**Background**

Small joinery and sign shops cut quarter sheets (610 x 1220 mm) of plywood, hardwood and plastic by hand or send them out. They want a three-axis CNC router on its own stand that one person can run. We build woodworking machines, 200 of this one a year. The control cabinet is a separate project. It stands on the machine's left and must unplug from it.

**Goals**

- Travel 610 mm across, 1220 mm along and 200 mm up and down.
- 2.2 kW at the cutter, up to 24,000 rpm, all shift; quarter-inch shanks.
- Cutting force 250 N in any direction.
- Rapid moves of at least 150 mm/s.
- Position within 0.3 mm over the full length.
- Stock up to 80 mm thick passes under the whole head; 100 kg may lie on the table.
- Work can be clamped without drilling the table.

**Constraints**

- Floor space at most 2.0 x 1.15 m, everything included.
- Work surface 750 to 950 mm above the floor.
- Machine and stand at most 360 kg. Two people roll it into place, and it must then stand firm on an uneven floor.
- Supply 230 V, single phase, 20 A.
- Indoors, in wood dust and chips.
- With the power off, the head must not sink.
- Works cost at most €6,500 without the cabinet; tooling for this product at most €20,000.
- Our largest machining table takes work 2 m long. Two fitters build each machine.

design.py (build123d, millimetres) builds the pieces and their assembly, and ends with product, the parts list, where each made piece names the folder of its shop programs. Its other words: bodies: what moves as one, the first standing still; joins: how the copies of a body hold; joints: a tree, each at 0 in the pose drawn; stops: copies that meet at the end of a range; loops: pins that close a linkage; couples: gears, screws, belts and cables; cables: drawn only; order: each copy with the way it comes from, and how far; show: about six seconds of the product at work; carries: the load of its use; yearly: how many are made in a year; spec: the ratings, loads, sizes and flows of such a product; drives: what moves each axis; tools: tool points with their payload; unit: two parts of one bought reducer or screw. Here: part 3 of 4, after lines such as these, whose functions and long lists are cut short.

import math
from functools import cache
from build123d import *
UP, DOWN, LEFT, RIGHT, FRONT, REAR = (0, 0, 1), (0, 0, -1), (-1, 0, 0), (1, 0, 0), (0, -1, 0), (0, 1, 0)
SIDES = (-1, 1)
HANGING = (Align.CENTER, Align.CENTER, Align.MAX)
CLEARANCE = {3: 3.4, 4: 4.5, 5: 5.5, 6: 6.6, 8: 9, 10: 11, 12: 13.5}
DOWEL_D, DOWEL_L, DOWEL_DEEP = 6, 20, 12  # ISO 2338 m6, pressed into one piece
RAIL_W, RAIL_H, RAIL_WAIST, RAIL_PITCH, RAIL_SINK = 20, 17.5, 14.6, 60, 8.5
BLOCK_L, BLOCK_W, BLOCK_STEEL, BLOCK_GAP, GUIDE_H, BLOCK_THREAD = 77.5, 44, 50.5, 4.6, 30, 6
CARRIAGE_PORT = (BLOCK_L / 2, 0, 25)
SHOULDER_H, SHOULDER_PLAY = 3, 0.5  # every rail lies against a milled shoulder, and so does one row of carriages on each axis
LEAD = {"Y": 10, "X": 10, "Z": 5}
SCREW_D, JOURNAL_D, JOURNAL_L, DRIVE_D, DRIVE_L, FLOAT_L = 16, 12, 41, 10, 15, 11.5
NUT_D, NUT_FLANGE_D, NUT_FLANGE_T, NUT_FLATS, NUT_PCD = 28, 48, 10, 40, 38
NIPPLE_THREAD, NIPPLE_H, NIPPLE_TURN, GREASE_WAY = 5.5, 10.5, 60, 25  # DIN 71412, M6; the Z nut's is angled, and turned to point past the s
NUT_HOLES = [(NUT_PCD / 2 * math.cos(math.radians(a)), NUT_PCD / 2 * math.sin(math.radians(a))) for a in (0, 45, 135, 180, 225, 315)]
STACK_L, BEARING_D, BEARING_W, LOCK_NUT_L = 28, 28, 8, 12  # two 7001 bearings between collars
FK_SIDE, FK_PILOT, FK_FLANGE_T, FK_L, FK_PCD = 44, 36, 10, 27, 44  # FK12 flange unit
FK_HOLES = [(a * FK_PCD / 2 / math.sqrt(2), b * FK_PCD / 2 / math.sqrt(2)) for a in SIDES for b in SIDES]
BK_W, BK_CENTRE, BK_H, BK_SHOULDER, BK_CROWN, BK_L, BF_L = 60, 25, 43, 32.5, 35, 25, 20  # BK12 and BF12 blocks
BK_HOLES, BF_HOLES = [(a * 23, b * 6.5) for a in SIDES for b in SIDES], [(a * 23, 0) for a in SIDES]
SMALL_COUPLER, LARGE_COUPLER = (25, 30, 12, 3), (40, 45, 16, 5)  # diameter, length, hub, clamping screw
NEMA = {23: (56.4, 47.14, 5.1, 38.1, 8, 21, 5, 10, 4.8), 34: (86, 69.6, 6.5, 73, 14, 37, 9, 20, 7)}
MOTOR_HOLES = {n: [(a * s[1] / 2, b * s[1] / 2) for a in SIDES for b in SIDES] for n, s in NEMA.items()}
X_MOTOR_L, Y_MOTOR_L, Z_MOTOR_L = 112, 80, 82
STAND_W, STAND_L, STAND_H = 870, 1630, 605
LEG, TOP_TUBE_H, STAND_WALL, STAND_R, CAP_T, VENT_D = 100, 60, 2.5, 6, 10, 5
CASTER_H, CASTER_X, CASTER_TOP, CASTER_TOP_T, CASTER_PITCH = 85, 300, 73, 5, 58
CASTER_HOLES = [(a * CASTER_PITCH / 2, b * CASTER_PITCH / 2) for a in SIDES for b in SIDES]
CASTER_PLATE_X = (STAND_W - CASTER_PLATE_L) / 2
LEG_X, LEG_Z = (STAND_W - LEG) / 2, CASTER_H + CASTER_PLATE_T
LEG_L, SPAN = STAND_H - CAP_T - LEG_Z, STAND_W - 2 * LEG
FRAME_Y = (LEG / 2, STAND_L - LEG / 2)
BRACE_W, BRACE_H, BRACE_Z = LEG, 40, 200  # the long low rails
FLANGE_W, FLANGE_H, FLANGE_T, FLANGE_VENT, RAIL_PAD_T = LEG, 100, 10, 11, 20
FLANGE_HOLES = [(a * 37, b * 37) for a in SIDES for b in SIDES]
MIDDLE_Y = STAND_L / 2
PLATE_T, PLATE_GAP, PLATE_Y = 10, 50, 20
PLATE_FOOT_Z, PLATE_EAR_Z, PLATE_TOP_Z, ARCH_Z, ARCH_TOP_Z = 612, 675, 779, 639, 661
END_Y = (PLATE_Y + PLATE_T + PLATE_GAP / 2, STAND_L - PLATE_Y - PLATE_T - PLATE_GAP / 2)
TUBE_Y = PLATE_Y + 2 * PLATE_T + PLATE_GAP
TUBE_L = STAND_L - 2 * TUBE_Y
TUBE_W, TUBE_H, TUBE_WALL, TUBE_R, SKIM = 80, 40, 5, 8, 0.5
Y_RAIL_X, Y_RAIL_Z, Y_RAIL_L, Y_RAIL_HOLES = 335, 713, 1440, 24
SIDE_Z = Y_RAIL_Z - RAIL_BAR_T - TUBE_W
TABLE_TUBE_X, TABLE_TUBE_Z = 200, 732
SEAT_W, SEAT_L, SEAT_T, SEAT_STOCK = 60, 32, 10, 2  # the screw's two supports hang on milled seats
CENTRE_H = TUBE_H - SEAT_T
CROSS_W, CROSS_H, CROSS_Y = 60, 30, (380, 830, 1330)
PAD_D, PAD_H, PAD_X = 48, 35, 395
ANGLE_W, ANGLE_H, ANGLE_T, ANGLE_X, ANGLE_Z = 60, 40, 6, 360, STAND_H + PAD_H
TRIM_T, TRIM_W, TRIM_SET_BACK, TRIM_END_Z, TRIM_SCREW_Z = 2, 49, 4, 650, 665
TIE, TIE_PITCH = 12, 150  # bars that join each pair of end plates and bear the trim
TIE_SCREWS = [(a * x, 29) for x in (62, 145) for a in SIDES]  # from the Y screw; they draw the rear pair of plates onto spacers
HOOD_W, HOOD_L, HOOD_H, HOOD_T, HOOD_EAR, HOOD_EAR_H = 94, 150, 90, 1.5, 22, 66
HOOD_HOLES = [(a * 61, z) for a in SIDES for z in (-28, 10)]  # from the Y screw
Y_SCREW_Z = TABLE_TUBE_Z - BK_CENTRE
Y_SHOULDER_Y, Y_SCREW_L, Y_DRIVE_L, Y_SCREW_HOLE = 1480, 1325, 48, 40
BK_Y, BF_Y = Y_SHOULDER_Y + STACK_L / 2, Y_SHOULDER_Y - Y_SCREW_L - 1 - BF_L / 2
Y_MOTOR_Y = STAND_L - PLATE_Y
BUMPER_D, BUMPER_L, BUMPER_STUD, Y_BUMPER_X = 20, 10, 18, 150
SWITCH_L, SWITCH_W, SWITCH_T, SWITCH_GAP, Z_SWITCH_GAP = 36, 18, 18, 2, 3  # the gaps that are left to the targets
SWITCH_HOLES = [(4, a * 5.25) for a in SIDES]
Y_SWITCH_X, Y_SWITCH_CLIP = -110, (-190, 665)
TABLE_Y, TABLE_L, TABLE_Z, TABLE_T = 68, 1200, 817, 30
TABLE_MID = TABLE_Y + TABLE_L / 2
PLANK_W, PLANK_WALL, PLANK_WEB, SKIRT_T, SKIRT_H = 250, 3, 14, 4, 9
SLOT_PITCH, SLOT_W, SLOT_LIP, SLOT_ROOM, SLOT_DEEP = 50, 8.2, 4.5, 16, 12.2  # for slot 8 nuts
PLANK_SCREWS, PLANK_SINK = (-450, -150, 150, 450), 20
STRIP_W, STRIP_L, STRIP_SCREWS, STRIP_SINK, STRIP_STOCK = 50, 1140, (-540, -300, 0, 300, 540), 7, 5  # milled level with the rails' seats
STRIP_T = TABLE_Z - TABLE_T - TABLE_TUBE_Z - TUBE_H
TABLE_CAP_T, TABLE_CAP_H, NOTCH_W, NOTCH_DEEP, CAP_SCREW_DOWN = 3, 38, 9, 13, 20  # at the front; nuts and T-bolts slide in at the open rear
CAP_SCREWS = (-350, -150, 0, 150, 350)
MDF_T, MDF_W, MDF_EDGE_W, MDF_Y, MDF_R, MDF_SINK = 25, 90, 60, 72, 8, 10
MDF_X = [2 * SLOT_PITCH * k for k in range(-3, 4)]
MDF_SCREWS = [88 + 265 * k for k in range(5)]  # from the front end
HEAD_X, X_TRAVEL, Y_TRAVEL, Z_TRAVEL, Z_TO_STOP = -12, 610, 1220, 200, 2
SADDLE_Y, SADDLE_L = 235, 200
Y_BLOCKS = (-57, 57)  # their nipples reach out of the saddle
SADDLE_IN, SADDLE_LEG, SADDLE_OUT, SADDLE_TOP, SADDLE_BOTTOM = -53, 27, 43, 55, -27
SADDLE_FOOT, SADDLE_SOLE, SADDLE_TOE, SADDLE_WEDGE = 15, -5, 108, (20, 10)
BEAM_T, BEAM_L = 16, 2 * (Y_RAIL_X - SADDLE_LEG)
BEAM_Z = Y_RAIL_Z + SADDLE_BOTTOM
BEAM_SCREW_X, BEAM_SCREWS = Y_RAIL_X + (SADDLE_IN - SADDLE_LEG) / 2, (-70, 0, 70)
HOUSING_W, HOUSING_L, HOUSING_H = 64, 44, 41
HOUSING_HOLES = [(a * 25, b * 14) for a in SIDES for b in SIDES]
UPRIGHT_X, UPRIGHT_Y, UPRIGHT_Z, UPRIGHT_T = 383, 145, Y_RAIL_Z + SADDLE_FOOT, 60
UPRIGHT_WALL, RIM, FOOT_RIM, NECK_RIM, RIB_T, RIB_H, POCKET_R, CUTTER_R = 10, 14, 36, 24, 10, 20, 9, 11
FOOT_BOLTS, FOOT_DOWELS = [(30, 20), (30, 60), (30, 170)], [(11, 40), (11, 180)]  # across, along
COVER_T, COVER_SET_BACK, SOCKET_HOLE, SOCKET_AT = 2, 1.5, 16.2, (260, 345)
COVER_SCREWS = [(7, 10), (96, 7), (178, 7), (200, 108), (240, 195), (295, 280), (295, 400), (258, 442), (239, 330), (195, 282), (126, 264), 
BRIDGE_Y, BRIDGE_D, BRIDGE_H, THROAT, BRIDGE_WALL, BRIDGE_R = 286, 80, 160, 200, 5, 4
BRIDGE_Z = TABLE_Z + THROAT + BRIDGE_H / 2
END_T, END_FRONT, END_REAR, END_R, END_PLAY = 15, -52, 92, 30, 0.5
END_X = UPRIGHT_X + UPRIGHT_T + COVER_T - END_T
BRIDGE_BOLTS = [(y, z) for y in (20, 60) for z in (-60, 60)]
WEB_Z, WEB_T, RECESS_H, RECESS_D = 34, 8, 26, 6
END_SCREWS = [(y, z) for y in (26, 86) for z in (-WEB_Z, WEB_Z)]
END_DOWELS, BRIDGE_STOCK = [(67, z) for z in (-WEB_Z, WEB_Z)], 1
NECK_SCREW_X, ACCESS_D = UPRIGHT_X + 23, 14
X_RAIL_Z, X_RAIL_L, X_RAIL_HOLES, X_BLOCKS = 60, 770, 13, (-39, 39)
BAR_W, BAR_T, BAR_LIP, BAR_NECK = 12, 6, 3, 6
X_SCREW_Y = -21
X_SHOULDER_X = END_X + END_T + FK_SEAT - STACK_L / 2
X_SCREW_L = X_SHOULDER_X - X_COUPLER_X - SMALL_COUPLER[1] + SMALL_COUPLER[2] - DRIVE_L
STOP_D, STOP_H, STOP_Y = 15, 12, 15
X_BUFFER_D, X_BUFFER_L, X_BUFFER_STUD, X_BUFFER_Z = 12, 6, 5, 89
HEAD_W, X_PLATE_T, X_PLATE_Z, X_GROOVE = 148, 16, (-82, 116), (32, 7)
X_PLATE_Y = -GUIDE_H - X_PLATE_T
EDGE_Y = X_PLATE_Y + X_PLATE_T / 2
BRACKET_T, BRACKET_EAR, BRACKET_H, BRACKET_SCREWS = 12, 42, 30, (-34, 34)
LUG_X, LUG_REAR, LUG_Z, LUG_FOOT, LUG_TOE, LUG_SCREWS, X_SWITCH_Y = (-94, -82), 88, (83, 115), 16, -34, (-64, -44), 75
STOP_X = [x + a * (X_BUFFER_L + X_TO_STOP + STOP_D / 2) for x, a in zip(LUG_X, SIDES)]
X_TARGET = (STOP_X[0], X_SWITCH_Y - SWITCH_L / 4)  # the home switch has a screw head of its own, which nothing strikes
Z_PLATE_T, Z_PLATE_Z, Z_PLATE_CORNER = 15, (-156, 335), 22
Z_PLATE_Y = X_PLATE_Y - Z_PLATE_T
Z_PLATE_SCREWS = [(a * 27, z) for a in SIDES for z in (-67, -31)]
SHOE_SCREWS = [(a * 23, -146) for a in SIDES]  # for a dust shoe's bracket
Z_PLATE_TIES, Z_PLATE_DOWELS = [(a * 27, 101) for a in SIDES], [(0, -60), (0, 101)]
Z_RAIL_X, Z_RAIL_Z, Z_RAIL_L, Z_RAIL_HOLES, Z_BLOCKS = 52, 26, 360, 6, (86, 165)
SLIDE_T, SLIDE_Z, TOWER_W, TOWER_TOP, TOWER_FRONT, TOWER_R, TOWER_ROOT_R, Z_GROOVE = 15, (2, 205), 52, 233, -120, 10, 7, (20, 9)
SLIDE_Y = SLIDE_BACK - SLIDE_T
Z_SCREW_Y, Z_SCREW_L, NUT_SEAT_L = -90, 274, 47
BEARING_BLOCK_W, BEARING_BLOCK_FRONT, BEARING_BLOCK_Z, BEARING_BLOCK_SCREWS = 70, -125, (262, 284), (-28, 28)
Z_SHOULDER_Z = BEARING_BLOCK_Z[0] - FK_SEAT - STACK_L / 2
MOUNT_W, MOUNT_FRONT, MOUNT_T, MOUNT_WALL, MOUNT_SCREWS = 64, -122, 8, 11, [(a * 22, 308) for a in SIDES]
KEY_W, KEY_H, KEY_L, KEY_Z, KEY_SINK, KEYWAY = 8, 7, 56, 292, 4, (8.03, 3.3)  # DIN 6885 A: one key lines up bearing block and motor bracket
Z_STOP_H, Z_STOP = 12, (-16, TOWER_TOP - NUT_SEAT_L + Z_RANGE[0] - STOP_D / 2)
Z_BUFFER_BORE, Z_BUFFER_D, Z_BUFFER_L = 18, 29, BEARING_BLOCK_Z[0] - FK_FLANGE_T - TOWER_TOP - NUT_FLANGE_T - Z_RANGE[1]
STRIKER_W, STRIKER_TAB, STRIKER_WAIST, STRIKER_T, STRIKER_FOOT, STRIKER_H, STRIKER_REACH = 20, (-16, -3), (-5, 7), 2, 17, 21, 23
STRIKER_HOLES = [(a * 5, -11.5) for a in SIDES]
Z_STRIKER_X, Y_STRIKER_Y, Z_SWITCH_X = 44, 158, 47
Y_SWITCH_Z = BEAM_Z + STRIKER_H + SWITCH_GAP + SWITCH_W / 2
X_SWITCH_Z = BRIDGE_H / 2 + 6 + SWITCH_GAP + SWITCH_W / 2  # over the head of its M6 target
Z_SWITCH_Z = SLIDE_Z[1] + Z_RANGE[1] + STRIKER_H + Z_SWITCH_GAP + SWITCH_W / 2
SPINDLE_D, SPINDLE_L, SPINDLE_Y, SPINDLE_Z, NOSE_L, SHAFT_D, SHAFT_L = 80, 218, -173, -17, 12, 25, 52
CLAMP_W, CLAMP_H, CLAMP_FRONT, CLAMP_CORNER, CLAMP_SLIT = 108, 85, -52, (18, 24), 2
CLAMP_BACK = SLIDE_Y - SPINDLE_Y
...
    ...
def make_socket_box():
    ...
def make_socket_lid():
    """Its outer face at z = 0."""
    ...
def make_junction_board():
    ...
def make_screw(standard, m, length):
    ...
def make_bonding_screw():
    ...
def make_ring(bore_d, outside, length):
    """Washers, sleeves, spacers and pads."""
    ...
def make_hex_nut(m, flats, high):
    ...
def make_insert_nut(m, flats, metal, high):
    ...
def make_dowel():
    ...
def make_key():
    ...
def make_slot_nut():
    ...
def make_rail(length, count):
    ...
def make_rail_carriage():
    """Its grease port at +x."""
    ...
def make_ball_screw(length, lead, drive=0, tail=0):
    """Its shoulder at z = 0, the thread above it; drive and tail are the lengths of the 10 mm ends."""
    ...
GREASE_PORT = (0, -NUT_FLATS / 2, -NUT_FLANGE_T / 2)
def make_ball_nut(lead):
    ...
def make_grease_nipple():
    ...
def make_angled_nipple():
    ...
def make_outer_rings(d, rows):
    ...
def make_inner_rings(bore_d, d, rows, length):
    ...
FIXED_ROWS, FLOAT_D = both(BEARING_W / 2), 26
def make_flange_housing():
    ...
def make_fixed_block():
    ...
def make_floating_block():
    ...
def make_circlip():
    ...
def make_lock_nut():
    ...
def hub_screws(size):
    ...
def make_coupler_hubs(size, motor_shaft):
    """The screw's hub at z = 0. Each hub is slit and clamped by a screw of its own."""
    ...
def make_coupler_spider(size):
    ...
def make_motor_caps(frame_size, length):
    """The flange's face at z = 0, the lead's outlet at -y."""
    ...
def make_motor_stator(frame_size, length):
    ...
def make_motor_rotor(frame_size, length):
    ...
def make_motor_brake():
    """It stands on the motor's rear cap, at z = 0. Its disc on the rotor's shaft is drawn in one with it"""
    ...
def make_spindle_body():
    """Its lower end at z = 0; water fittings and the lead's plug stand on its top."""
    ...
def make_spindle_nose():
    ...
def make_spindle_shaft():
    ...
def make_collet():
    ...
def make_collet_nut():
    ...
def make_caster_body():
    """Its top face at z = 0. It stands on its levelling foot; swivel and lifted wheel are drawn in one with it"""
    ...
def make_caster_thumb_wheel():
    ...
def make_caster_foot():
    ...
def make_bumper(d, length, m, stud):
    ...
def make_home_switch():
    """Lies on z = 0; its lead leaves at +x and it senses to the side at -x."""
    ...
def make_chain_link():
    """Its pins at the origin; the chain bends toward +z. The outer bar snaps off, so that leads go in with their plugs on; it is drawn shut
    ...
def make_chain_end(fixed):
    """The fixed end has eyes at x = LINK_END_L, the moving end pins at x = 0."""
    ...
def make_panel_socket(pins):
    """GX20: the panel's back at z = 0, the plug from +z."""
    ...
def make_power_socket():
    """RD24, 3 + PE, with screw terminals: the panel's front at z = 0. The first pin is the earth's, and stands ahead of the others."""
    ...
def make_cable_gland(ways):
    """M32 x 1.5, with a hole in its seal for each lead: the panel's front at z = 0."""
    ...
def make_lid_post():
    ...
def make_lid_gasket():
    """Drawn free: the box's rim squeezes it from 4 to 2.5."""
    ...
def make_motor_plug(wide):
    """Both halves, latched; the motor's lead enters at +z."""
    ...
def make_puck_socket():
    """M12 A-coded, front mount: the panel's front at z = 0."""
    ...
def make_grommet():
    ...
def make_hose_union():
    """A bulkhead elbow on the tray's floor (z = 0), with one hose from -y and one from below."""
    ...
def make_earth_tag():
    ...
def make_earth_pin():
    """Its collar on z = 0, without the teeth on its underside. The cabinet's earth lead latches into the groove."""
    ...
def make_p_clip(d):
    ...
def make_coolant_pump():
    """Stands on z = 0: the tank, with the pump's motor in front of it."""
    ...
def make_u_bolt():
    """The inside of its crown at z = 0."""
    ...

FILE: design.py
@cache
def make_u_bolt_plate():
    with BuildPart() as plate:
        with BuildSketch():
            SlotCenterToCenter(U_BOLT_W, 18)
        extrude(amount=-STRAP_T)
        drill(UP, [(x, 0, 0) for x in both(U_BOLT_W / 2)], CLEARANCE[6], STRAP_T)
    return plate.part


CORE_END, EAR_T = FANS * FAN / 2, 2
RADIATOR_HOLES = [(x, middle + y) for middle in FAN_Y for x, y in FAN_HOLES]
RADIATOR_PORTS = [(x, CORE_END + RADIATOR_TANKS[1] + 16, -EAR_T - RADIATOR_T / 2) for x in both(30)]


@cache
def make_radiator():
    """The faces of its ears at z = 0. It hangs under the cross tubes, with its ports to the rear."""
    reach, (front, rear) = CROSS_Y[1] - RADIATOR_Y, RADIATOR_TANKS
    with BuildPart() as radiator:
        block(both(FAN / 2), (-CORE_END - front, CORE_END + rear), (-EAR_T - RADIATOR_T, -EAR_T))
        with BuildSketch(Plane.XY.offset(-EAR_T)):
            with GridLocations(7, FAN, 14, FANS):
                Rectangle(5, FAN - 12)
        extrude(amount=-RADIATOR_T, mode=Mode.SUBTRACT)
        for x in RADIATOR_EARS:
            for a in SIDES:
                block((x - 8, x + 8), (a * CORE_END, a * (reach + 10)), (-EAR_T, 0))
        drill(UP, [(x, y, 0) for x in RADIATOR_EARS for y in both(reach)], CLEARANCE[5], EAR_T)
        tap(DOWN, [(x, y, -EAR_T - RADIATOR_T) for x, y in RADIATOR_HOLES], 3, FAN_THREAD)
        with Locations(*seats(REAR, RADIATOR_PORTS)):
            Cylinder(6.5, 16, align=HANGING)
        with Locations((0, -CORE_END - front / 2)):
            disc(10, -EAR_T, 4)  # bleed screw
    return radiator.part


@cache
def make_radiator_fan():
    with BuildPart() as fan:
        with BuildSketch():
            RectangleRounded(FAN, FAN, 6)
            Circle(FAN / 2 - 3, mode=Mode.SUBTRACT)
            Circle(21)
            with PolarLocations(FAN / 3 - 1, 7):
                Rectangle(FAN / 3 + 2, 3, rotation=15)
        extrude(amount=-FAN_T)
        drill(UP, [(x, y, 0) for x, y in FAN_HOLES], 4.3, FAN_T)
        for d in (60, 80, 100):
            add(Pos(0, 0, -FAN_T) * make_ring(d - 2, d + 2, 2))  # finger guard
    return fan.part


# ======== Where every copy lies

BRIDGE = Pos(0, BRIDGE_Y, BRIDGE_Z)
HEAD = Pos(HEAD_X, BRIDGE_Y, BRIDGE_Z)
SPINDLE = HEAD * Pos(0, SPINDLE_Y, SPINDLE_Z)
CLAMP = HEAD * Pos(0, SPINDLE_Y, SLIDE_Z[0])
SADDLES = [Pos(x, SADDLE_Y, Y_RAIL_Z) for x in both(Y_RAIL_X)]
Y_SCREW = frame((0, Y_SHOULDER_Y, Y_SCREW_Z), LEFT, FRONT)
X_SCREW = BRIDGE * frame((X_SHOULDER_X, X_SCREW_Y, 0), UP, LEFT)
Z_SCREW = HEAD * frame((0, Z_SCREW_Y, Z_SHOULDER_Z), RIGHT, DOWN)
STACK, TURNED = Pos(0, 0, -STACK_L / 2), Rot(180, 0, 0)
X_FLANGE, Z_FLANGE = X_SCREW * STACK, Z_SCREW * STACK * TURNED
FLOATING = Y_SCREW * Pos(0, 0, Y_SCREW_L + BEARING_W / 2)
Y_NUT = frame((0, SADDLE_Y - HOUSING_L / 2, Y_SCREW_Z), LEFT, REAR)
X_NUT = HEAD * frame((HEAD_W / 2 + BRACKET_T, X_SCREW_Y, 0), UP, LEFT)
Z_NUT = HEAD * frame((0, Z_SCREW_Y, TOWER_TOP), LEFT, DOWN)
Y_MOTOR = frame((0, Y_MOTOR_Y, Y_SCREW_Z), RIGHT, FRONT)
X_MOTOR = BRIDGE * frame((-END_X - END_T, X_SCREW_Y, 0), UP, RIGHT)
Z_MOTOR = HEAD * frame((0, Z_SCREW_Y, Z_PLATE_Z[1]), RIGHT, DOWN)
Y_SWITCH = frame((Y_SWITCH_X, TUBE_Y + SPACER_H, Y_SWITCH_Z), LEFT, REAR)
X_SWITCH = HEAD * frame((LUG_X[0], X_SWITCH_Y, X_SWITCH_Z), REAR, LEFT)
Z_SWITCH = HEAD * frame((Z_SWITCH_X, Z_PLATE_Y, Z_SWITCH_Z), RIGHT, FRONT)
Z_STRIKER = HEAD * Pos(Z_STRIKER_X, SLIDE_Y + STRIKER_FOOT, SLIDE_Z[1])
BOARD = frame((-UPRIGHT_X - UPRIGHT_WALL - SPACER_H, UPRIGHT_Y + BOARD_AT[0], UPRIGHT_Z + BOARD_AT[1]), FRONT, LEFT)
PUMP = Pos(-LEG_X, PUMP_Y, BRACE_Z + BRACE_H / 2)
RADIATOR = Pos(RADIATOR_X, RADIATOR_Y, SIDE_Z)
CLIPS = [frame((Y_SWITCH_CLIP[0], TUBE_Y, Y_SWITCH_CLIP[1]), LEFT, REAR),
         *[frame((x, y, SIDE_Z), LEFT, DOWN) for x, y in [(CLIP_X[0], CROSS_Y[0]), *[(x, CROSS_Y[1]) for x in CLIP_X], (CLIP_X[0], CROSS_Y[2])]]]
CASTERS = [Pos(x, y, CASTER_H) for y in FRAME_Y for x in both(CASTER_X)]
RAIL_ENDS = [frame((x, y, BRACE_Z), RIGHT, way) for y, way in ((LEG, REAR), (STAND_L - LEG, FRONT)) for x in both(LEG_X)]
Y_RAILS = [frame((x, MIDDLE_Y, Y_RAIL_Z), REAR, UP) for x in both(Y_RAIL_X)]
X_RAILS = [BRIDGE * frame((0, 0, z), RIGHT, FRONT) for z in both(X_RAIL_Z)]
Z_RAILS = [HEAD * frame((x, Z_PLATE_Y, Z_RAIL_Z), UP, FRONT) for x in both(Z_RAIL_X)]
COVER_X = UPRIGHT_X + UPRIGHT_T + COVER_T
SOCKET_Y, SOCKET_Z = UPRIGHT_Y + SOCKET_AT[0], UPRIGHT_Z + SOCKET_AT[1]
BOX = frame((Y_TRAY_X, BOX_Y, BOX_Z), FRONT, LEFT)
SOCKETS = [BOX * frame((x, BOX_T * (k > 0) - BOX_H / 2, BOX_D / 2), RIGHT, FRONT) for k, x in enumerate(SOCKETS_X)]  # the plugs come from below
GLANDS = [BOX * frame((BOX_L / 2, FRONT_GLAND_Y, BOX_D / 2), DOWN, RIGHT), BOX * frame((*BACK_GLAND, 0), RIGHT, DOWN)]
POST_SEATS, LID_Z = [BOX * Pos(x, y, BOX_T) for x, y in POSTS], BOX_T + POST_L
MOTOR_PLUGS = [Y_MOTOR * frame((-55, -79, -70), UP, RIGHT), X_MOTOR * frame((0, -69, -107), RIGHT, REAR), Z_MOTOR * frame((0, -52, -43), LEFT, DOWN)]
UNIONS = [Pos(x, UNION_Y, Y_TRAY_Z + TRAY_T) for x in UNION_X]
END_BOLTS = [BRIDGE * at for a in SIDES for at in seats((a, 0, 0), [(a * (END_X + END_T), y, z) for y, z in BRIDGE_BOLTS])]
FOOT_BOLT_SEATS = [Pos(x, y, ANGLE_Z + ANGLE_T) for y in END_Y for x in both(PAD_X)]
STOPS = [BRIDGE * Pos(x, STOP_Y, BRIDGE_H / 2) for x in STOP_X]
Z_STOP_SEAT = HEAD * frame((Z_STOP[0], Z_PLATE_Y - SHOULDER_H, Z_STOP[1]), RIGHT, FRONT)
TIE_SEATS = seats(FRONT, [(x, TUBE_Y + TUBE_L, Y_SCREW_Z + z) for x, z in TIE_SCREWS])
TAGS = [*[BOX * frame((x, y, BOX_T), REAR, UP) for x, y in BOX_EARTH],
        *[frame((-UPRIGHT_X - UPRIGHT_WALL - RIB_H, UPRIGHT_Y + y, UPRIGHT_Z + z), way, LEFT) for (y, z), way in zip(UPRIGHT_EARTH, (UP, DOWN))],
        *[BRIDGE * frame((x, BRIDGE_D + TRAY_T, WEB_Z), way, REAR) for x, way in zip(X_TRAY_EARTH, (RIGHT, LEFT, LEFT))],
        HEAD * frame((Z_PLATE_EARTH[0], X_PLATE_Y, Z_PLATE_EARTH[1]), RIGHT, REAR), CLAMP * frame((*CLAMP_EARTH, CLAMP_H), REAR, UP)]


def chain_pins(count, reach):
    """The pins of a chain whose moving end stands reach ahead of its fixed end: (along, up) from the first pin."""
    def on_track(run, bend):
        turn = (run - bend) / CHAIN_R
        if turn < 0:
            return (run, 0)
        if turn < math.pi:
            return (bend + CHAIN_R * math.sin(turn), CHAIN_R * (1 - math.cos(turn)))
        return (bend - (turn - math.pi) * CHAIN_R, 2 * CHAIN_R)

    bend = (count * LINK_PITCH - math.pi * CHAIN_R + reach) / 2
    for _ in range(8):
        run, pins = 0, [(0, 0)]
        for _ in range(count):
            step = LINK_PITCH
            for _ in range(6):
                step *= LINK_PITCH / math.dist(on_track(run + step, bend), pins[-1])
            run += step
            pins.append(on_track(run, bend))
        bend += (reach - pins[-1][0]) / 2
    return pins


def link_angles(count, reach):
    pins = chain_pins(count, reach)
    return [abs(math.degrees(math.atan2(b[1] - a[1], b[0] - a[0]))) for a, b in zip(pins, pins[1:])]


def link_bends(count, reach):
    """At the far pin of each link."""
    angles = link_angles(count, reach)
    return [b - a for a, b in zip(angles, angles[1:] + [180])]


def link_places(start, count, reach):
    """The links, and after them the moving end."""
    return [start * Pos(x, 0, z) * Rot(0, -a, 0) for (x, z), a in zip(chain_pins(count, reach), link_angles(count, reach) + [180])]


X_CHAIN = BRIDGE * Pos(X_CHAIN_X, X_CHAIN_Y, X_CHAIN_Z)
Y_CHAIN = frame((Y_CHAIN_X, Y_CHAIN_FIXED, Y_CHAIN_Z), FRONT, UP)
Y_CHAIN_REACH = Y_CHAIN_FIXED - Y_CHAIN_MOVING
X_LINK_PLACES, Y_LINK_PLACES = link_places(X_CHAIN, X_LINKS, 0), link_places(Y_CHAIN, Y_LINKS, Y_CHAIN_REACH)
CHAIN_ENDS = {"Y chain fixed end": Y_CHAIN * Pos(-LINK_END_L, 0, 0), "Y chain moving end": Y_LINK_PLACES[-1],
              "X chain fixed end": X_CHAIN * Pos(-LINK_END_L, 0, 0), "X chain moving end": X_LINK_PLACES[-1] * TURNED}


Y_COUPLER = Y_MOTOR * Pos(0, 0, Y_MOTOR_Y - Y_SHOULDER_Y - JOURNAL_L - Y_DRIVE_L + LARGE_COUPLER[2]) * TURNED
COUPLERS = [motor * Pos(0, 0, NEMA[23][5] + SMALL_COUPLER[1] - SMALL_COUPLER[2]) * TURNED for motor in (X_MOTOR, Z_MOTOR)]


def within(places, spots):
    return [place * spot for place in places for spot in spots]


def from_below(holes, z):
    return seats(DOWN, [(x, y, z) for x, y in holes])


def each_side(seats_of):
    return [at for a in SIDES for at in seats_of(a)]


def carriages(rails, middle, pair):
    """Two on each rail, with their grease ports outward."""
    return within(rails, [Pos(middle + x, 0) * Rot(0, 0, turn) for x, turn in zip(pair, (180, 0))])


def chain_end_seats(which):
    return [at * Pos(LINK_END_L - x if which == "fixed" else x, y, LINK_BAR - LINK_H / 2) for name, at in CHAIN_ENDS.items() if which in name for x, y in LINK_END_HOLES]


def behind(places, grip):
    """Nuts on the far side of what their screws pass through."""
    return within(places, [Pos(0, 0, -grip) * TURNED])


CARRIAGES = {"Y": carriages(Y_RAILS, SADDLE_Y - MIDDLE_Y, Y_BLOCKS), "X": carriages(X_RAILS, HEAD_X, X_BLOCKS), "Z": carriages(Z_RAILS, -Z_RAIL_Z, Z_BLOCKS)}

AT = {
    "Stand leg": [Pos(x, y, LEG_Z + LEG_L / 2) for y in FRAME_Y for x in both(LEG_X)],
    "Top tube": [Pos(0, y, STAND_H - TOP_TUBE_H / 2) for y in FRAME_Y],
    "Bottom tube": [Pos(0, y, LEG_Z + LEG / 2) for y in FRAME_Y],
    "Leg cap": [frame((a * LEG_X, y, STAND_H - CAP_T / 2), (a, 0, 0), (0, 0, a * b)) for y, b in zip(FRAME_Y, (1, -1)) for a in SIDES],
    "Caster plate": [frame((a * CASTER_PLATE_X, y, CASTER_H), (a, 0, 0), UP) for y in FRAME_Y for a in SIDES],
    "Rail pad": RAIL_ENDS,
    "Rail flange": within(RAIL_ENDS, [Pos(0, 0, RAIL_PAD_T)]),
    "Stand rail": [Pos(x, MIDDLE_Y, BRACE_Z) for x in both(LEG_X)],
    "Caster body": CASTERS, "Caster thumb wheel": CASTERS, "Caster foot": CASTERS,
    "Rubber pad": [Pos(x, y, STAND_H) for y in END_Y for x in both(PAD_X)],
    "Foot washer": FOOT_BOLT_SEATS,
    "Front plate": [Pos(0, PLATE_Y, Y_SCREW_Z)],
    "Inner plate": [Pos(0, y, Y_SCREW_Z) for y in (TUBE_Y - PLATE_T, TUBE_Y + TUBE_L)],
    "Motor plate": [Pos(0, Y_MOTOR_Y - PLATE_T, Y_SCREW_Z)],
    "Side tube": [Pos(x, MIDDLE_Y, SIDE_Z + TUBE_W / 2) for x in both(Y_RAIL_X)],
    "Rail bar": [frame((a * Y_RAIL_X, MIDDLE_Y, Y_RAIL_Z), (a, 0, 0), UP) for a in SIDES],
    "Tie spacer": within(TIE_SEATS, [Pos(0, 0, -PLATE_T - PLATE_GAP)]),
    "Table tube": [Pos(x, MIDDLE_Y, TABLE_TUBE_Z + TUBE_H / 2) for x in both(TABLE_TUBE_X)],
    "Centre tube": [Pos(0, MIDDLE_Y, TABLE_TUBE_Z + SEAT_T + CENTRE_H / 2)],
    "Support seat": [Pos(0, y, TABLE_TUBE_Z) for y in (BK_Y, BF_Y + BK_HOLES[0][1])],
    "Plate tie": [Pos(x, y, PLATE_TOP_Z - TRIM_SET_BACK - TRIM_T - TIE / 2) for y in END_Y for x in evenly(4, TIE_PITCH)],
    "Cross tube": [Pos(0, y, SIDE_Z + CROSS_H / 2) for y in CROSS_Y],
    "Foot angle": [frame((a * ANGLE_X, y, ANGLE_Z), (a, 0, 0), UP) for y in END_Y for a in SIDES],
    "End trim": [Pos(0, y, TRIM_END_Z + TRIM_H) for y in END_Y],
    "Motor hood": [Pos(0, Y_MOTOR_Y, Y_SCREW_Z)],
    "Levelling strip": [Pos(x, TABLE_MID, TABLE_TUBE_Z + TUBE_H) for x in evenly(3, TABLE_TUBE_X)],
    "Centre plank": [Pos(0, TABLE_MID, TABLE_Z - TABLE_T)],
    "Edge plank": [frame((a * PLANK_W, TABLE_MID, TABLE_Z - TABLE_T), (a, 0, 0), UP) for a in SIDES],
    "Table cap": [frame((0, TABLE_Y, TABLE_Z), RIGHT, FRONT)],
    "Slot nut": [Pos(x, MDF_Y + y, TABLE_Z - SLOT_LIP) for y in MDF_SCREWS for x in MDF_X],
    "Spoilboard strip": [Pos(x, MDF_Y, TABLE_Z) for x in MDF_X[1:-1]],
    "Left spoilboard strip": [Pos(MDF_X[0], MDF_Y, TABLE_Z)],
    "Right spoilboard strip": [Pos(MDF_X[-1], MDF_Y, TABLE_Z)],
    "Y rail": Y_RAILS, "X rail": X_RAILS, "Z rail": Z_RAILS,
    **{f"{axis} rail carriage": places for axis, places in CARRIAGES.items()},
    **{f"{axis} carriage nipple": within(places, [frame(CARRIAGE_PORT, UP, RIGHT)]) for axis, places in CARRIAGES.items()},
    "Y ball screw": [Y_SCREW], "X ball screw": [X_SCREW], "Z ball screw": [Z_SCREW],
    "Y ball nut": [Y_NUT], "X ball nut": [X_NUT], "Z ball nut": [Z_NUT],

    "Grease nipple": within([Y_NUT, X_NUT], seats(FRONT, [GREASE_PORT])),
    "Angled nipple": [Z_NUT * frame(GREASE_PORT, DOWN, FRONT) * Rot(0, 0, -NIPPLE_TURN)],
    "Y fixed block": [Y_SCREW * STACK], "Y outer rings": [Y_SCREW * STACK], "Y inner rings": [Y_SCREW * STACK],
    "Y floating block": [Y_SCREW * Pos(0, 0, Y_SHOULDER_Y - BF_Y)], "Y floating outer ring": [FLOATING], "Y floating inner ring": [FLOATING],
    "Circlip": [Y_SCREW * Pos(0, 0, Y_SCREW_L + BEARING_W)],
    "Flange housing": [X_FLANGE, Z_FLANGE], "Flange outer rings": [X_FLANGE, Z_FLANGE], "Flange inner rings": [X_FLANGE, Z_FLANGE],
    "Lock nut": within([Y_SCREW, X_SCREW, Z_SCREW], [Pos(0, 0, -STACK_L - LOCK_NUT_L)]),
    "Y coupler hubs": [Y_COUPLER], "Y coupler spider": [Y_COUPLER], "Coupler hubs": COUPLERS, "Coupler spider": COUPLERS,
    **{f"{axis} motor {part}": [at] for axis, at in zip("YXZ", (Y_MOTOR, X_MOTOR, Z_MOTOR)) for part in ("caps", "stator", "rotor")},
    "Z motor brake": [Z_MOTOR * Pos(0, 0, -Z_MOTOR_L)],
    "Y bumper": [at for y, way in ((TUBE_Y, REAR), (TUBE_Y + TUBE_L, FRONT)) for at in seats(way, [(x, y, BEAM_Z - BEAM_T / 2) for x in both(Y_BUMPER_X)])],
    "Z buffer": [HEAD * Pos(0, Z_SCREW_Y, TOWER_TOP + NUT_FLANGE_T)],
    "X buffer": [HEAD * frame((x, STOP_Y, X_BUFFER_Z), UP, (a, 0, 0)) for x, a in zip(LUG_X, SIDES)],
    "Motor plug": MOTOR_PLUGS[:2], "Z motor plug": MOTOR_PLUGS[2:],
    "Stop sleeve": STOPS, "Z stop sleeve": [Z_STOP_SEAT],
    "Home switch": [Y_SWITCH, X_SWITCH, Z_SWITCH],
    "Switch spacer": within([Y_SWITCH], [Pos(x, y, -SPACER_H) for x, y in SWITCH_HOLES]),
    "Striker": [Y_STRIKER, Z_STRIKER],
    "Left saddle": SADDLES[:1], "Right saddle": SADDLES[1:],
    "Cross beam": [Pos(0, SADDLE_Y, BEAM_Z)],
    "Nut housing": [Pos(0, SADDLE_Y, Y_SCREW_Z)],
    "Left upright": [Pos(-UPRIGHT_X, UPRIGHT_Y, UPRIGHT_Z)], "Right upright": [Pos(UPRIGHT_X, UPRIGHT_Y, UPRIGHT_Z)],
    "Upright dowel": [Pos(a * (UPRIGHT_X + x), UPRIGHT_Y + y, UPRIGHT_Z - DOWEL_L / 2) for a in SIDES for x, y in FOOT_DOWELS],
    "Upright cover": [Pos(x, UPRIGHT_Y, UPRIGHT_Z) for x in (-COVER_X, COVER_X - COVER_T)],
    "Bridge": [BRIDGE],
    "Nut bar": [BRIDGE * Pos(0, BAR_LIP, z) for z in both(X_RAIL_Z)],
    "Bridge dowel": within([BRIDGE], each_side(lambda a: seats((a, 0, 0), [(a * (END_X - DOWEL_L / 2), y, z) for y, z in END_DOWELS]))),
    "Motor end plate": [BRIDGE * Pos(-END_X - END_T, 0)], "Bearing end plate": [BRIDGE * Pos(END_X, 0)],
    "Bridge washer": END_BOLTS, "Bridge spring washer": within(END_BOLTS, [Pos(0, 0, 2.5)]),
    "X plate": [HEAD * Pos(0, X_PLATE_Y)],
    "X nut bracket": [HEAD * Pos(HEAD_W / 2, 0)],
    "Stop lug": [HEAD],
    "Z plate": [HEAD * Pos(0, Z_PLATE_Y)],
    "Z plate dowel": within([HEAD], seats(REAR, [(x, X_PLATE_Y - DOWEL_L / 2, z) for x, z in Z_PLATE_DOWELS])),
    "Key": [HEAD * frame((0, Z_PLATE_Y + KEY_SINK, KEY_Z), UP, FRONT)],
    "Z bearing block": [HEAD * Pos(0, Z_SCREW_Y, BEARING_BLOCK_Z[0])],
    "Z motor bracket": [HEAD * Pos(0, Z_SCREW_Y, Z_PLATE_Z[1])],
    "Z slide": [HEAD * Pos(0, SLIDE_Y)],
    "Spindle clamp": [CLAMP],
    **{name: [SPINDLE] for name in ("Spindle body", "Spindle nose", "Spindle shaft", "Collet", "Collet nut")},
    "Chain bracket": [HEAD * Pos(0, 0, SHELF_Z)],
    "X tray": [BRIDGE * Pos(0, BRIDGE_D, X_TRAY_Z)],
    "Y tray": [Pos(Y_TRAY_X, Y_TRAY_Y, Y_TRAY_Z)],
    "Socket box": [BOX], "Socket lid": [BOX * Pos(0, 0, LID_Z + BOX_T) * TURNED], "Lid gasket": [BOX * Pos(0, 0, LID_Z - GASKET_T)],
    "Lid post": POST_SEATS, "Post nut": behind(POST_SEATS[2:], BOX_T),
    "Lid screw": within(POST_SEATS, [Pos(0, 0, POST_L + BOX_T)]),
    "Y tray screw": seats(LEFT, [(Y_TRAY_X - TRAY_T, y, Y_TRAY_SCREW_Z) for y in Y_TRAY_SCREWS]),
    "Front gland": GLANDS[:1], "Back gland": GLANDS[1:], "Gland nut": behind(GLANDS, BOX_T),
    "X chain link": X_LINK_PLACES[:-1], "Y chain link": Y_LINK_PLACES[:-1],
    **{name: [at] for name, at in CHAIN_ENDS.items()},
    "Spindle socket": SOCKETS[:1], "Motor socket": SOCKETS[1:2] + SOCKETS[5:], "Z motor socket": SOCKETS[2:3], "Signal socket": SOCKETS[3:4], "Auxiliary socket": SOCKETS[4:5],
    "Socket nut": behind(SOCKETS[:1], BOX_T) + within(SOCKETS[1:], [Pos(0, 0, BOX_T)]),
    "Puck socket": seats(RIGHT, [(COVER_X, SOCKET_Y, SOCKET_Z)]),
    "Puck socket nut": seats(LEFT, [(COVER_X - COVER_T, SOCKET_Y, SOCKET_Z)]),
    "Grommet": seats(RIGHT, [(-COVER_X, SOCKET_Y, SOCKET_Z)]),
    "Hose union": UNIONS, "Union nut": within(UNIONS, [Pos(0, 0, -TRAY_T - 4)]),
    "Earth tag": TAGS, "Earth pin": seats(LEFT, [(Y_TRAY_X, *FRAME_EARTH)]),
    "Tray nut": behind(chain_end_seats("fixed"), LINK_SEAT + LINK_BAR - LINK_H / 2 + TRAY_T),
    "Fine lead clip": CLIPS[:-1], "Motor lead clip": CLIPS[-1:],
    "Junction board": [BOARD],
    "Board spacer": within([BOARD], [Pos(x, y, -SPACER_H) for x, y in BOARD_HOLES]),
    "Coolant pump": [PUMP],
    "U-bolt": [PUMP * Pos(0, y - PUMP_Y, PUMP_H) for y in STRAPS_Y],
    "U-bolt plate": [PUMP * Pos(0, y - PUMP_Y, -BRACE_H) for y in STRAPS_Y],
    "U-bolt nut": within([PUMP], from_below([(x, y - PUMP_Y) for y in STRAPS_Y for x in both(U_BOLT_W / 2)], -BRACE_H - STRAP_T)),
    "Radiator": [RADIATOR], "Radiator fan": [RADIATOR * Pos(0, y, -EAR_T - RADIATOR_T) for y in FAN_Y],
}

CAP, BUTTON = "ISO4762", "ISO7380"
RAIL_SEAT, FK_HEAD = RAIL_H - RAIL_SINK, 4 - FK_L / 2

# Screws without a nylon-insert nut or a spring washer go in with medium thread-locker. Those that carry the earth go in dry, as do the lid's posts: their tags or flanges are toothed, and bite on bare metal.
SCREWS = {  # standard, thread, length, seats
    "Caster screw": (CAP, 6, 12, within(CASTERS, from_below(CASTER_HOLES, -CASTER_TOP_T))),
    "Stand bolt": (CAP, 8, 25, within(RAIL_ENDS, [Pos(x, y, RAIL_PAD_T + FLANGE_T) for x, y in FLANGE_HOLES])),
    "Foot bolt": (CAP, 10, 55, within(FOOT_BOLT_SEATS, [Pos(0, 0, 2)])),
    "Trim screw": (BUTTON, 4, 8, each_side(lambda a: seats((a, 0, 0), [(a * TRIM_X, y, TRIM_SCREW_Z) for y in END_Y]))),
    "Tie screw": (CAP, 8, 70, TIE_SEATS),
    "Hood screw": (BUTTON, 4, 10, seats(REAR, [(x, Y_MOTOR_Y + HOOD_T, Y_SCREW_Z + z) for x, z in HOOD_HOLES])),
    "Strip screw": (CAP, 5, 16, within(AT["Levelling strip"], [Pos(0, y, STRIP_T - STRIP_SINK) for y in STRIP_SCREWS])),
    "Plank screw": (CAP, 6, 20, [Pos(x, TABLE_MID + y, TABLE_Z - PLANK_SINK) for x in evenly(3, TABLE_TUBE_X) for y in PLANK_SCREWS]),
    "Table cap screw": (BUTTON, 5, 12, within(AT["Table cap"], [Pos(x, -CAP_SCREW_DOWN, TABLE_CAP_T) for x in CAP_SCREWS])),
    "Spoilboard screw": (CAP, 5, 25, within(AT["Slot nut"], [Pos(0, 0, SLOT_LIP + MDF_T - MDF_SINK)])),
    "Y rail screw": (CAP, 5, 18, within(Y_RAILS, [Pos(x, 0, RAIL_SEAT) for x in evenly(Y_RAIL_HOLES)])),
    "X rail screw": (CAP, 5, 18, within(X_RAILS, [Pos(x, 0, RAIL_SEAT) for x in evenly(X_RAIL_HOLES)])),
    "Z rail screw": (CAP, 5, 20, within(Z_RAILS, [Pos(x, 0, RAIL_SEAT) for x in evenly(Z_RAIL_HOLES)])),
    "Saddle screw": (CAP, 5, 25, within(SADDLES, [Pos(x, y, SADDLE_TOP - BLOCK_SINK) for x, y in SADDLE_BLOCK_HOLES])),
    "X plate screw": (CAP, 5, 16, within([HEAD], seats(FRONT, [(x, X_PLATE_Y + BLOCK_SINK, z) for x, z in X_BLOCK_HOLES]))),
    "Slide screw": (CAP, 5, 12, within([HEAD], seats(FRONT, [(x, SLIDE_Y + SLIDE_SINK, z) for x, z in Z_BLOCK_HOLES]))),
    "Support screw": (CAP, 6, 40, from_below(Y_SUPPORT_HOLES, TABLE_TUBE_Z - BK_SHOULDER)),
    "Y nut screw": (CAP, 5, 20, within([Y_NUT], from_below(NUT_HOLES, -NUT_FLANGE_T))),
    "X nut screw": (CAP, 5, 20, within([X_NUT], from_below(NUT_HOLES, -NUT_FLANGE_T))),
    "Z nut screw": (CAP, 5, 20, within([Z_NUT], from_below(NUT_HOLES, -NUT_FLANGE_T))),
    "X flange screw": (CAP, 4, 16, within([X_FLANGE], from_below(FK_HOLES, FK_HEAD))),
    "Z flange screw": (CAP, 4, 14, within([Z_FLANGE], from_below(FK_HOLES, FK_HEAD))),
    "Y coupler screw": (CAP, LARGE_COUPLER[3], 16, within([Y_COUPLER], seats(FRONT, hub_screws(LARGE_COUPLER)))),
    "Coupler screw": (CAP, SMALL_COUPLER[3], 10, within(COUPLERS, seats(FRONT, hub_screws(SMALL_COUPLER)))),
    "Y motor screw": (CAP, 6, 18, within([Y_MOTOR], from_below(MOTOR_HOLES[34], -NEMA[34][6]))),
    "X motor screw": (CAP, 5, 16, within([X_MOTOR], from_below(MOTOR_HOLES[23], -NEMA[23][6]))),
    "Z motor screw": (CAP, 5, 12, within([Z_MOTOR], from_below(MOTOR_HOLES[23], -NEMA[23][6]))),
    "Beam screw": (CAP, 8, 25, from_below([(x, SADDLE_Y + y) for x in both(BEAM_SCREW_X) for y in BEAM_SCREWS], BEAM_Z - BEAM_T + BEAM_SINK)),
    "Housing screw": (CAP, 6, 20, from_below([(x, SADDLE_Y + y) for x, y in HOUSING_HOLES], BEAM_Z - BEAM_T + M6_SINK)),
    "Upright bolt": (CAP, 10, 30, from_below([(a * (UPRIGHT_X + x), UPRIGHT_Y + y) for a in SIDES for x, y in FOOT_BOLTS], Y_RAIL_Z + SADDLE_SOLE + FOOT_SINK)),
    "Neck screw": (CAP, 8, 40, within([BRIDGE], seats(REAR, [(x, BRIDGE_D + NECK_RIM, z) for x in both(NECK_SCREW_X) for z in both(WEB_Z)]))),
    "Bridge bolt": (CAP, 12, 40, within(END_BOLTS, [Pos(0, 0, 5)])),
    "End plate screw": (BUTTON, 4, 25, within([BRIDGE], each_side(lambda a: seats((a, 0, 0), [(a * (END_X + END_T), y, z) for y, z in END_SCREWS])))),
    "Cover screw": (BUTTON, 3, 8, each_side(lambda a: seats((a, 0, 0), [(a * COVER_X, UPRIGHT_Y + y, UPRIGHT_Z + z) for y, z in COVER_SCREWS]))),
    "Stop screw": (CAP, 6, 20, within(STOPS, [Pos(0, 0, STOP_H)])),
    "Target screw": (CAP, 6, 8, [BRIDGE * Pos(*X_TARGET, BRIDGE_H / 2)]),
    "Shoe screw": (CAP, 6, 16, within([HEAD], seats(FRONT, [(x, Z_PLATE_Y - SHOULDER_H, z) for x, z in SHOE_SCREWS]))),
    "Z stop screw": (CAP, 6, 25, [Z_STOP_SEAT * Pos(0, 0, Z_STOP_H)]),
    "Nut bracket screw": (CAP, 6, 25, within([HEAD], seats(RIGHT, [(HEAD_W / 2 + BRACKET_T, EDGE_Y, z) for z in BRACKET_SCREWS]))),
    "Lug screw": (CAP, 6, 30, within([HEAD], seats(REAR, [(x, LUG_FOOT - GUIDE_H, sum(LUG_Z) / 2) for x in LUG_SCREWS]))),
    "Z plate screw": (CAP, 6, 20, within([HEAD], seats(FRONT, [(x, Z_PLATE_Y + M6_SINK, z) for x, z in Z_PLATE_SCREWS]))),
    "Z plate tie": (CAP, 6, 30, within([HEAD], seats(REAR, [(x, -GUIDE_H, z) for x, z in Z_PLATE_TIES]))),
    "Bearing block screw": (CAP, 6, 65, within([HEAD], seats(FRONT, [(x, BEARING_BLOCK_FRONT + BEARING_BLOCK_SINK, BEARING_BLOCK_MID) for x in BEARING_BLOCK_SCREWS]))),
    "Motor bracket screw": (CAP, 6, 25, within([HEAD], seats(FRONT, [(x, Z_PLATE_Y - MOUNT_WALL, z) for x, z in MOUNT_SCREWS]))),
    "Clamp screw": (CAP, 6, 20, within([CLAMP], seats(REAR, [(x, CLAMP_BACK + SLIDE_T - M6_SINK, z) for x, z in CLAMP_SCREWS]))),
    "Pinch screw": (CAP, 5, 45, within([CLAMP], seats(FRONT, [(PINCH_X, PINCH_SEAT, z) for z in PINCH_Z]))),
    "Y switch screw": (CAP, 3, 30, within([Y_SWITCH], [Pos(x, y, SWITCH_T) for x, y in SWITCH_HOLES])),
    "Switch screw": (CAP, 3, 25, within([X_SWITCH, Z_SWITCH], [Pos(x, y, SWITCH_T) for x, y in SWITCH_HOLES])),
    "Striker screw": (CAP, 3, 8, within(AT["Striker"], [Pos(x, y, STRIKER_T) for x, y in STRIKER_HOLES])),
    "Chain bracket screw": (BUTTON, 5, 16, within([HEAD], seats(REAR, [(x, X_PLATE_Y + SHELF_T, SHELF_SCREW_Z) for x in SHELF_SCREWS]))),
    "Fixed end screw": (BUTTON, 4, 14, chain_end_seats("fixed")),
    "Moving end screw": (BUTTON, 4, 10, chain_end_seats("moving")),
    "X tray screw": (BUTTON, 5, 10, within([BRIDGE], seats(REAR, [(x, BRIDGE_D + TRAY_T, WEB_Z) for x in X_TRAY_SCREWS]))),
    "Earth screw": (BUTTON, 4, 10, within(TAGS, [Pos(0, 0, 0.8)])),
    "Clip screw": (BUTTON, 4, 8, within(CLIPS, [Pos(0, 0, 2.4)])),
    "Board screw": (CAP, 3, 12, within([BOARD], [Pos(x, y, BOARD_T) for x, y in BOARD_HOLES])),
    "Radiator screw": (BUTTON, 5, 8, from_below([(RADIATOR_X + x, y) for x in RADIATOR_EARS for y in CROSS_Y[:2]], SIDE_Z - EAR_T)),
    "Fan screw": (BUTTON, 3, 30, within(AT["Radiator fan"], from_below(FAN_HOLES, -FAN_T))),
}
AT.update({name: screw[3] for name, screw in SCREWS.items()})


def placed(name, piece=None):
    piece = piece or make_screw(*SCREWS[name][:3])
    return [at * piece for at in AT[name]]


if __name__ == "__main__":
    assembly = Compound(children=[
        *placed("Stand leg", make_stand_leg()),  # Stand leg
        *placed("Top tube", make_top_tube()),  # Top tube
        *placed("Bottom tube", make_bottom_tube()),  # Bottom tube
        *placed("Leg cap", make_leg_cap()),  # Leg cap
        *placed("Caster plate", make_caster_plate()),  # Caster plate
        *placed("Rail pad", make_rail_pad()),  # Rail pad
        *placed("Rail flange", make_rail_flange()),  # Rail flange
        *placed("Stand rail", make_stand_rail()),  # Stand rail
        *placed("Front plate", make_front_plate()),  # Front plate
        *placed("Inner plate", make_inner_plate()),  # Inner plate
        *placed("Motor plate", make_motor_plate()),  # Motor plate
        *placed("Side tube", make_side_tube()),  # Side tube
        *placed("Rail bar", make_rail_bar()),  # Rail bar
        *placed("Table tube", make_table_tube()),  # Table tube
        *placed("Centre tube", make_centre_tube()),  # Centre tube
        *placed("Cross tube", make_cross_tube()),  # Cross tube
        *placed("Foot angle", make_foot_angle()),  # Foot angle
        *placed("Support seat", make_support_seat()),  # Support seat
        *placed("Plate tie", make_plate_tie()),  # Plate tie
        *placed("End trim", make_end_trim()),  # End trim
        *placed("Motor hood", make_motor_hood()),  # Motor hood
        *placed("Levelling strip", make_levelling_strip()),  # Levelling strip
        *placed("Centre plank", make_centre_plank()),  # Centre plank
        *placed("Edge plank", make_edge_plank()),  # Edge plank
        *placed("Table cap", make_table_cap()),  # Table cap
        *placed("Spoilboard strip", make_spoilboard_strip()),  # Spoilboard strip
        *placed("Left spoilboard strip", make_left_spoilboard_strip()),  # Left spoilboard strip
        *placed("Right spoilboard strip", make_right_spoilboard_strip()),  # Right spoilboard strip
        *placed("Left saddle", make_left_saddle()),  # Left saddle
        *placed("Right saddle", make_right_saddle()),  # Right saddle
        *placed("Cross beam", make_cross_beam()),  # Cross beam
        *placed("Nut housing", make_nut_housing()),  # Nut housing
        *placed("Left upright", make_left_upright()),  # Left upright
        *placed("Right upright", make_right_upright()),  # Right upright
        *placed("Upright cover", make_upright_cover()),  # Upright cover
        *placed("Bridge", make_bridge()),  # Bridge
        *placed("Nut bar", make_nut_bar()),  # Nut bar
        *placed("Motor end plate", make_motor_end_plate()),  # Motor end plate
        *placed("Bearing end plate", make_bearing_end_plate()),  # Bearing end plate
        *placed("X plate", make_x_plate()),  # X plate
        *placed("X nut bracket", make_x_nut_bracket()),  # X nut bracket
        *placed("Stop lug", make_stop_lug()),  # Stop lug
        *placed("Z plate", make_z_plate()),  # Z plate
        *placed("Z bearing block", make_z_bearing_block()),  # Z bearing block
        *placed("Z motor bracket", make_z_motor_bracket()),  # Z motor bracket
        *placed("Z slide", make_z_slide()),  # Z slide
        *placed("Spindle clamp", make_spindle_clamp()),  # Spindle clamp
        *placed("Striker", make_striker()),  # Striker
        *placed("Chain bracket", make_chain_bracket()),  # Chain bracket
        *placed("X tray", make_x_tray()),  # X tray
        *placed("Y tray", make_y_tray()),  # Y tray
        *placed("Socket box", make_socket_box()),  # Socket box
        *placed("Socket lid", make_socket_lid()),  # Socket lid
        *placed("Junction board", make_junction_board()),  # Junction board
        *placed("Caster body", make_caster_body()),  # Caster body
        *placed("Caster thumb wheel", make_caster_thumb_wheel()),  # Caster thumb wheel
        *placed("Caster foot", make_caster_foot()),  # Caster foot
        *placed("Rubber pad", make_ring(11, PAD_D, PAD_H)),  # Rubber pad
        *placed("Foot washer", make_ring(10.5, 20, 2)),  # Foot washer
        *placed("Slot nut", make_slot_nut()),  # Slot nut
        *placed("Y rail", make_rail(Y_RAIL_L, Y_RAIL_HOLES)),  # Y rail
        *placed("Y rail carriage", make_rail_carriage()),  # Y rail carriage
        *placed("Y ball screw", make_ball_screw(Y_SCREW_L, LEAD["Y"], Y_DRIVE_L, FLOAT_L)),  # Y ball screw
        *placed("Y ball nut", make_ball_nut(LEAD["Y"])),  # Y ball nut
        *placed("Y motor caps", make_motor_caps(34, Y_MOTOR_L)),  # Y motor caps
        *placed("Y motor stator", make_motor_stator(34, Y_MOTOR_L)),  # Y motor stator
        *placed("Y motor rotor", make_motor_rotor(34, Y_MOTOR_L)),  # Y motor rotor
        *placed("X rail", make_rail(X_RAIL_L, X_RAIL_HOLES)),  # X rail
        *placed("X rail carriage", make_rail_carriage()),  # X rail carriage
        *placed("X ball screw", make_ball_screw(X_SCREW_L, LEAD["X"], 0, DRIVE_L)),  # X ball screw
        *placed("X ball nut", make_ball_nut(LEAD["X"])),  # X ball nut
        *placed("X motor caps", make_motor_caps(23, X_MOTOR_L)),  # X motor caps
        *placed("X motor stator", make_motor_stator(23, X_MOTOR_L)),  # X motor stator
        *placed("X motor rotor", make_motor_rotor(23, X_MOTOR_L)),  # X motor rotor
        *placed("Z rail", make_rail(Z_RAIL_L, Z_RAIL_HOLES)),  # Z rail
        *placed("Z rail carriage", make_rail_carriage()),  # Z rail carriage
        *placed("Z ball screw", make_ball_screw(Z_SCREW_L, LEAD["Z"], DRIVE_L, 0)),  # Z ball screw
        *placed("Z ball nut", make_ball_nut(LEAD["Z"])),  # Z ball nut
        *placed("Z motor caps", make_motor_caps(23, Z_MOTOR_L)),  # Z motor caps
        *placed("Z motor stator", make_motor_stator(23, Z_MOTOR_L)),  # Z motor stator
        *placed("Z motor rotor", make_motor_rotor(23, Z_MOTOR_L)),  # Z motor rotor
        *placed("Z motor brake", make_motor_brake()),  # Z motor brake
        *placed("Y fixed block", make_fixed_block()),  # Y fixed block
        *placed("Y outer rings", make_outer_rings(BEARING_D, FIXED_ROWS)),  # Y outer rings
        *placed("Y inner rings", make_inner_rings(JOURNAL_D, BEARING_D, FIXED_ROWS, STACK_L)),  # Y inner rings
        *placed("Y floating block", make_floating_block()),  # Y floating block
        *placed("Y floating outer ring", make_outer_rings(FLOAT_D, (0,))),  # Y floating outer ring
        *placed("Y floating inner ring", make_inner_rings(DRIVE_D, FLOAT_D, (0,), BEARING_W)),  # Y floating inner ring
        *placed("Circlip", make_circlip()),  # Circlip
        *placed("Flange housing", make_flange_housing()),  # Flange housing
        *placed("Flange outer rings", make_outer_rings(BEARING_D, FIXED_ROWS)),  # Flange outer rings
        *placed("Flange inner rings", make_inner_rings(JOURNAL_D, BEARING_D, FIXED_ROWS, STACK_L)),  # Flange inner rings
        *placed("Lock nut", make_lock_nut()),  # Lock nut
        *placed("Y coupler hubs", make_coupler_hubs(LARGE_COUPLER, NEMA[34][4])),  # Y coupler hubs
        *placed("Y coupler spider", make_coupler_spider(LARGE_COUPLER)),  # Y coupler spider
        *placed("Coupler hubs", make_coupler_hubs(SMALL_COUPLER, NEMA[23][4])),  # Coupler hubs

        *placed("Coupler spider", make_coupler_spider(SMALL_COUPLER)),  # Coupler spider
        *placed("Y bumper", make_bumper(BUMPER_D, BUMPER_L, 6, BUMPER_STUD)),  # Y bumper
        *placed("X buffer", make_bumper(X_BUFFER_D, X_BUFFER_L, 4, X_BUFFER_STUD)),  # X buffer
        *placed("Z buffer", make_ring(Z_BUFFER_BORE, Z_BUFFER_D, Z_BUFFER_L)),  # Z buffer
        *placed("Z stop sleeve", make_ring(6.4, STOP_D, Z_STOP_H)),  # Z stop sleeve
        *placed("Grease nipple", make_grease_nipple()),  # Grease nipple
        *placed("Angled nipple", make_angled_nipple()),  # Angled nipple
        *placed("Y carriage nipple", make_grease_nipple()),  # Y carriage nipple
        *placed("X carriage nipple", make_grease_nipple()),  # X carriage nipple
        *placed("Z carriage nipple", make_grease_nipple()),  # Z carriage nipple
        *placed("Tie spacer", make_ring(9, 14, PLATE_GAP)),  # Tie spacer
        *placed("Switch spacer", make_ring(3.2, 6, SPACER_H)),  # Switch spacer
        *placed("Stop sleeve", make_ring(6.4, STOP_D, STOP_H)),  # Stop sleeve
        *placed("Home switch", make_home_switch()),  # Home switch
        *placed("Upright dowel", make_dowel()),  # Upright dowel
        *placed("Z plate dowel", make_dowel()),  # Z plate dowel
        *placed("Bridge dowel", make_dowel()),  # Bridge dowel
        *placed("Key", make_key()),  # Key
        *placed("Bridge washer", make_ring(13, 24, 2.5)),  # Bridge washer
        *placed("Bridge spring washer", make_ring(12.2, 21.1, 2.5)),  # Bridge spring washer
        *placed("Spindle body", make_spindle_body()),  # Spindle body
        *placed("Spindle nose", make_spindle_nose()),  # Spindle nose
        *placed("Spindle shaft", make_spindle_shaft()),  # Spindle shaft
        *placed("Collet", make_collet()),  # Collet
        *placed("Collet nut", make_collet_nut()),  # Collet nut
        *placed("X chain link", make_chain_link()),  # X chain link
        *placed("Y chain link", make_chain_link()),  # Y chain link
        *placed("X chain fixed end", make_chain_end(True)),  # X chain fixed end
        *placed("X chain moving end", make_chain_end(False)),  # X chain moving end
        *placed("Y chain fixed end", make_chain_end(True)),  # Y chain fixed end
        *placed("Y chain moving end", make_chain_end(False)),  # Y chain moving end
        *placed("Spindle socket", make_power_socket()),  # Spindle socket
        *placed("Motor socket", make_panel_socket(5)),  # Motor socket
        *placed("Z motor socket", make_panel_socket(6)),  # Z motor socket
        *placed("Auxiliary socket", make_panel_socket(7)),  # Auxiliary socket
        *placed("Signal socket", make_panel_socket(8)),  # Signal socket
        *placed("Socket nut", make_hex_nut(SOCKET_D, 23, 2)),  # Socket nut
        *placed("Front gland", make_cable_gland(FRONT_WAYS)),  # Front gland
        *placed("Back gland", make_cable_gland(BACK_WAYS)),  # Back gland
        *placed("Gland nut", make_hex_nut(GLAND_D, 36, 5)),  # Gland nut
        *placed("Lid post", make_lid_post()),  # Lid post
        *placed("Post nut", make_insert_nut(5, 8, 4.7, 6.2)),  # Post nut
        *placed("Lid gasket", make_lid_gasket()),  # Lid gasket
        *placed("Lid screw", make_bonding_screw()),  # Lid screw
        *placed("Y tray screw", make_bonding_screw()),  # Y tray screw
        *placed("Motor plug", make_motor_plug(PLUG_W)),  # Motor plug
        *placed("Z motor plug", make_motor_plug(Z_PLUG_W)),  # Z motor plug
        *placed("Puck socket", make_puck_socket()),  # Puck socket
        *placed("Puck socket nut", make_hex_nut(16, 19, 3)),  # Puck socket nut
        *placed("Grommet", make_grommet()),  # Grommet
        *placed("Hose union", make_hose_union()),  # Hose union
        *placed("Union nut", make_hex_nut(UNION_D, 19, 4)),  # Union nut
        *placed("Earth tag", make_earth_tag()),  # Earth tag
        *placed("Earth pin", make_earth_pin()),  # Earth pin
        *placed("Tray nut", make_insert_nut(4, 7, 3.2, 5)),  # Tray nut
        *placed("Fine lead clip", make_p_clip(FINE)),  # Fine lead clip
        *placed("Motor lead clip", make_p_clip(LOOM)),  # Motor lead clip
        *placed("Board spacer", make_ring(3.2, 6, SPACER_H)),  # Board spacer
        *placed("Coolant pump", make_coolant_pump()),  # Coolant pump
        *placed("U-bolt", make_u_bolt()),  # U-bolt
        *placed("U-bolt plate", make_u_bolt_plate()),  # U-bolt plate
        *placed("U-bolt nut", make_insert_nut(6, 10, 5.2, 7)),  # U-bolt nut
        *placed("Radiator", make_radiator()),  # Radiator
        *placed("Radiator fan", make_radiator_fan()),  # Radiator fan
        *placed("Caster screw"),  # Caster screw
        *placed("Stand bolt"),  # Stand bolt
        *placed("Foot bolt"),  # Foot bolt
        *placed("Trim screw"),  # Trim screw
        *placed("Tie screw"),  # Tie screw
        *placed("Hood screw"),  # Hood screw
        *placed("Strip screw"),  # Strip screw
        *placed("Plank screw"),  # Plank screw
        *placed("Table cap screw"),  # Table cap screw
        *placed("Spoilboard screw"),  # Spoilboard screw
        *placed("Y rail screw"),  # Y rail screw
        *placed("X rail screw"),  # X rail screw
        *placed("Z rail screw"),  # Z rail screw
        *placed("Saddle screw"),  # Saddle screw
        *placed("X plate screw"),  # X plate screw
        *placed("Slide screw"),  # Slide screw
        *placed("Support screw"),  # Support screw
        *placed("Y nut screw"),  # Y nut screw
        *placed("X nut screw"),  # X nut screw
        *placed("Z nut screw"),  # Z nut screw
        *placed("X flange screw"),  # X flange screw
        *placed("Z flange screw"),  # Z flange screw
        *placed("Y coupler screw"),  # Y coupler screw
        *placed("Coupler screw"),  # Coupler screw
        *placed("Y motor screw"),  # Y motor screw
        *placed("X motor screw"),  # X motor screw
        *placed("Z motor screw"),  # Z motor screw
        *placed("Beam screw"),  # Beam screw
        *placed("Housing screw"),  # Housing screw
        *placed("Upright bolt"),  # Upright bolt
        *placed("Neck screw"),  # Neck screw
        *placed("Bridge bolt"),  # Bridge bolt
        *placed("End plate screw"),  # End plate screw
        *placed("Cover screw"),  # Cover screw
        *placed("Stop screw"),  # Stop screw
        *placed("Target screw"),  # Target screw
        *placed("Shoe screw"),  # Shoe screw
        *placed("Z stop screw"),  # Z stop screw
        *placed("Y switch screw"),  # Y switch screw
        *placed("Nut bracket screw"),  # Nut bracket screw
        *placed("Lug screw"),  # Lug screw
        *placed("Z plate screw"),  # Z plate screw
        *placed("Z plate tie"),  # Z plate tie
        *placed("Bearing block screw"),  # Bearing block screw
        *placed("Motor bracket screw"),  # Motor bracket screw
        *placed("Clamp screw"),  # Clamp screw
        *placed("Pinch screw"),  # Pinch screw
        *placed("Switch screw"),  # Switch screw
        *placed("Striker screw"),  # Striker screw
        *placed("Chain bracket screw"),  # Chain bracket screw
        *placed("Fixed end screw"),  # Fixed end screw
        *placed("Moving end screw"),  # Moving end screw
        *placed("X tray screw"),  # X tray screw
        *placed("Earth screw"),  # Earth screw
        *placed("Clip screw"),  # Clip screw
        *placed("Board screw"),  # Board screw
        *placed("Radiator screw"),  # Radiator screw
        *placed("Fan screw"),  # Fan screw
    ])

# ======== The product

def copies(*names):
    return [f"{name}-{k + 1}" for name in names for k in range(len(AT[name]))]


def some(name, *numbers):
    return [f"{name}-{k}" for k in numbers]
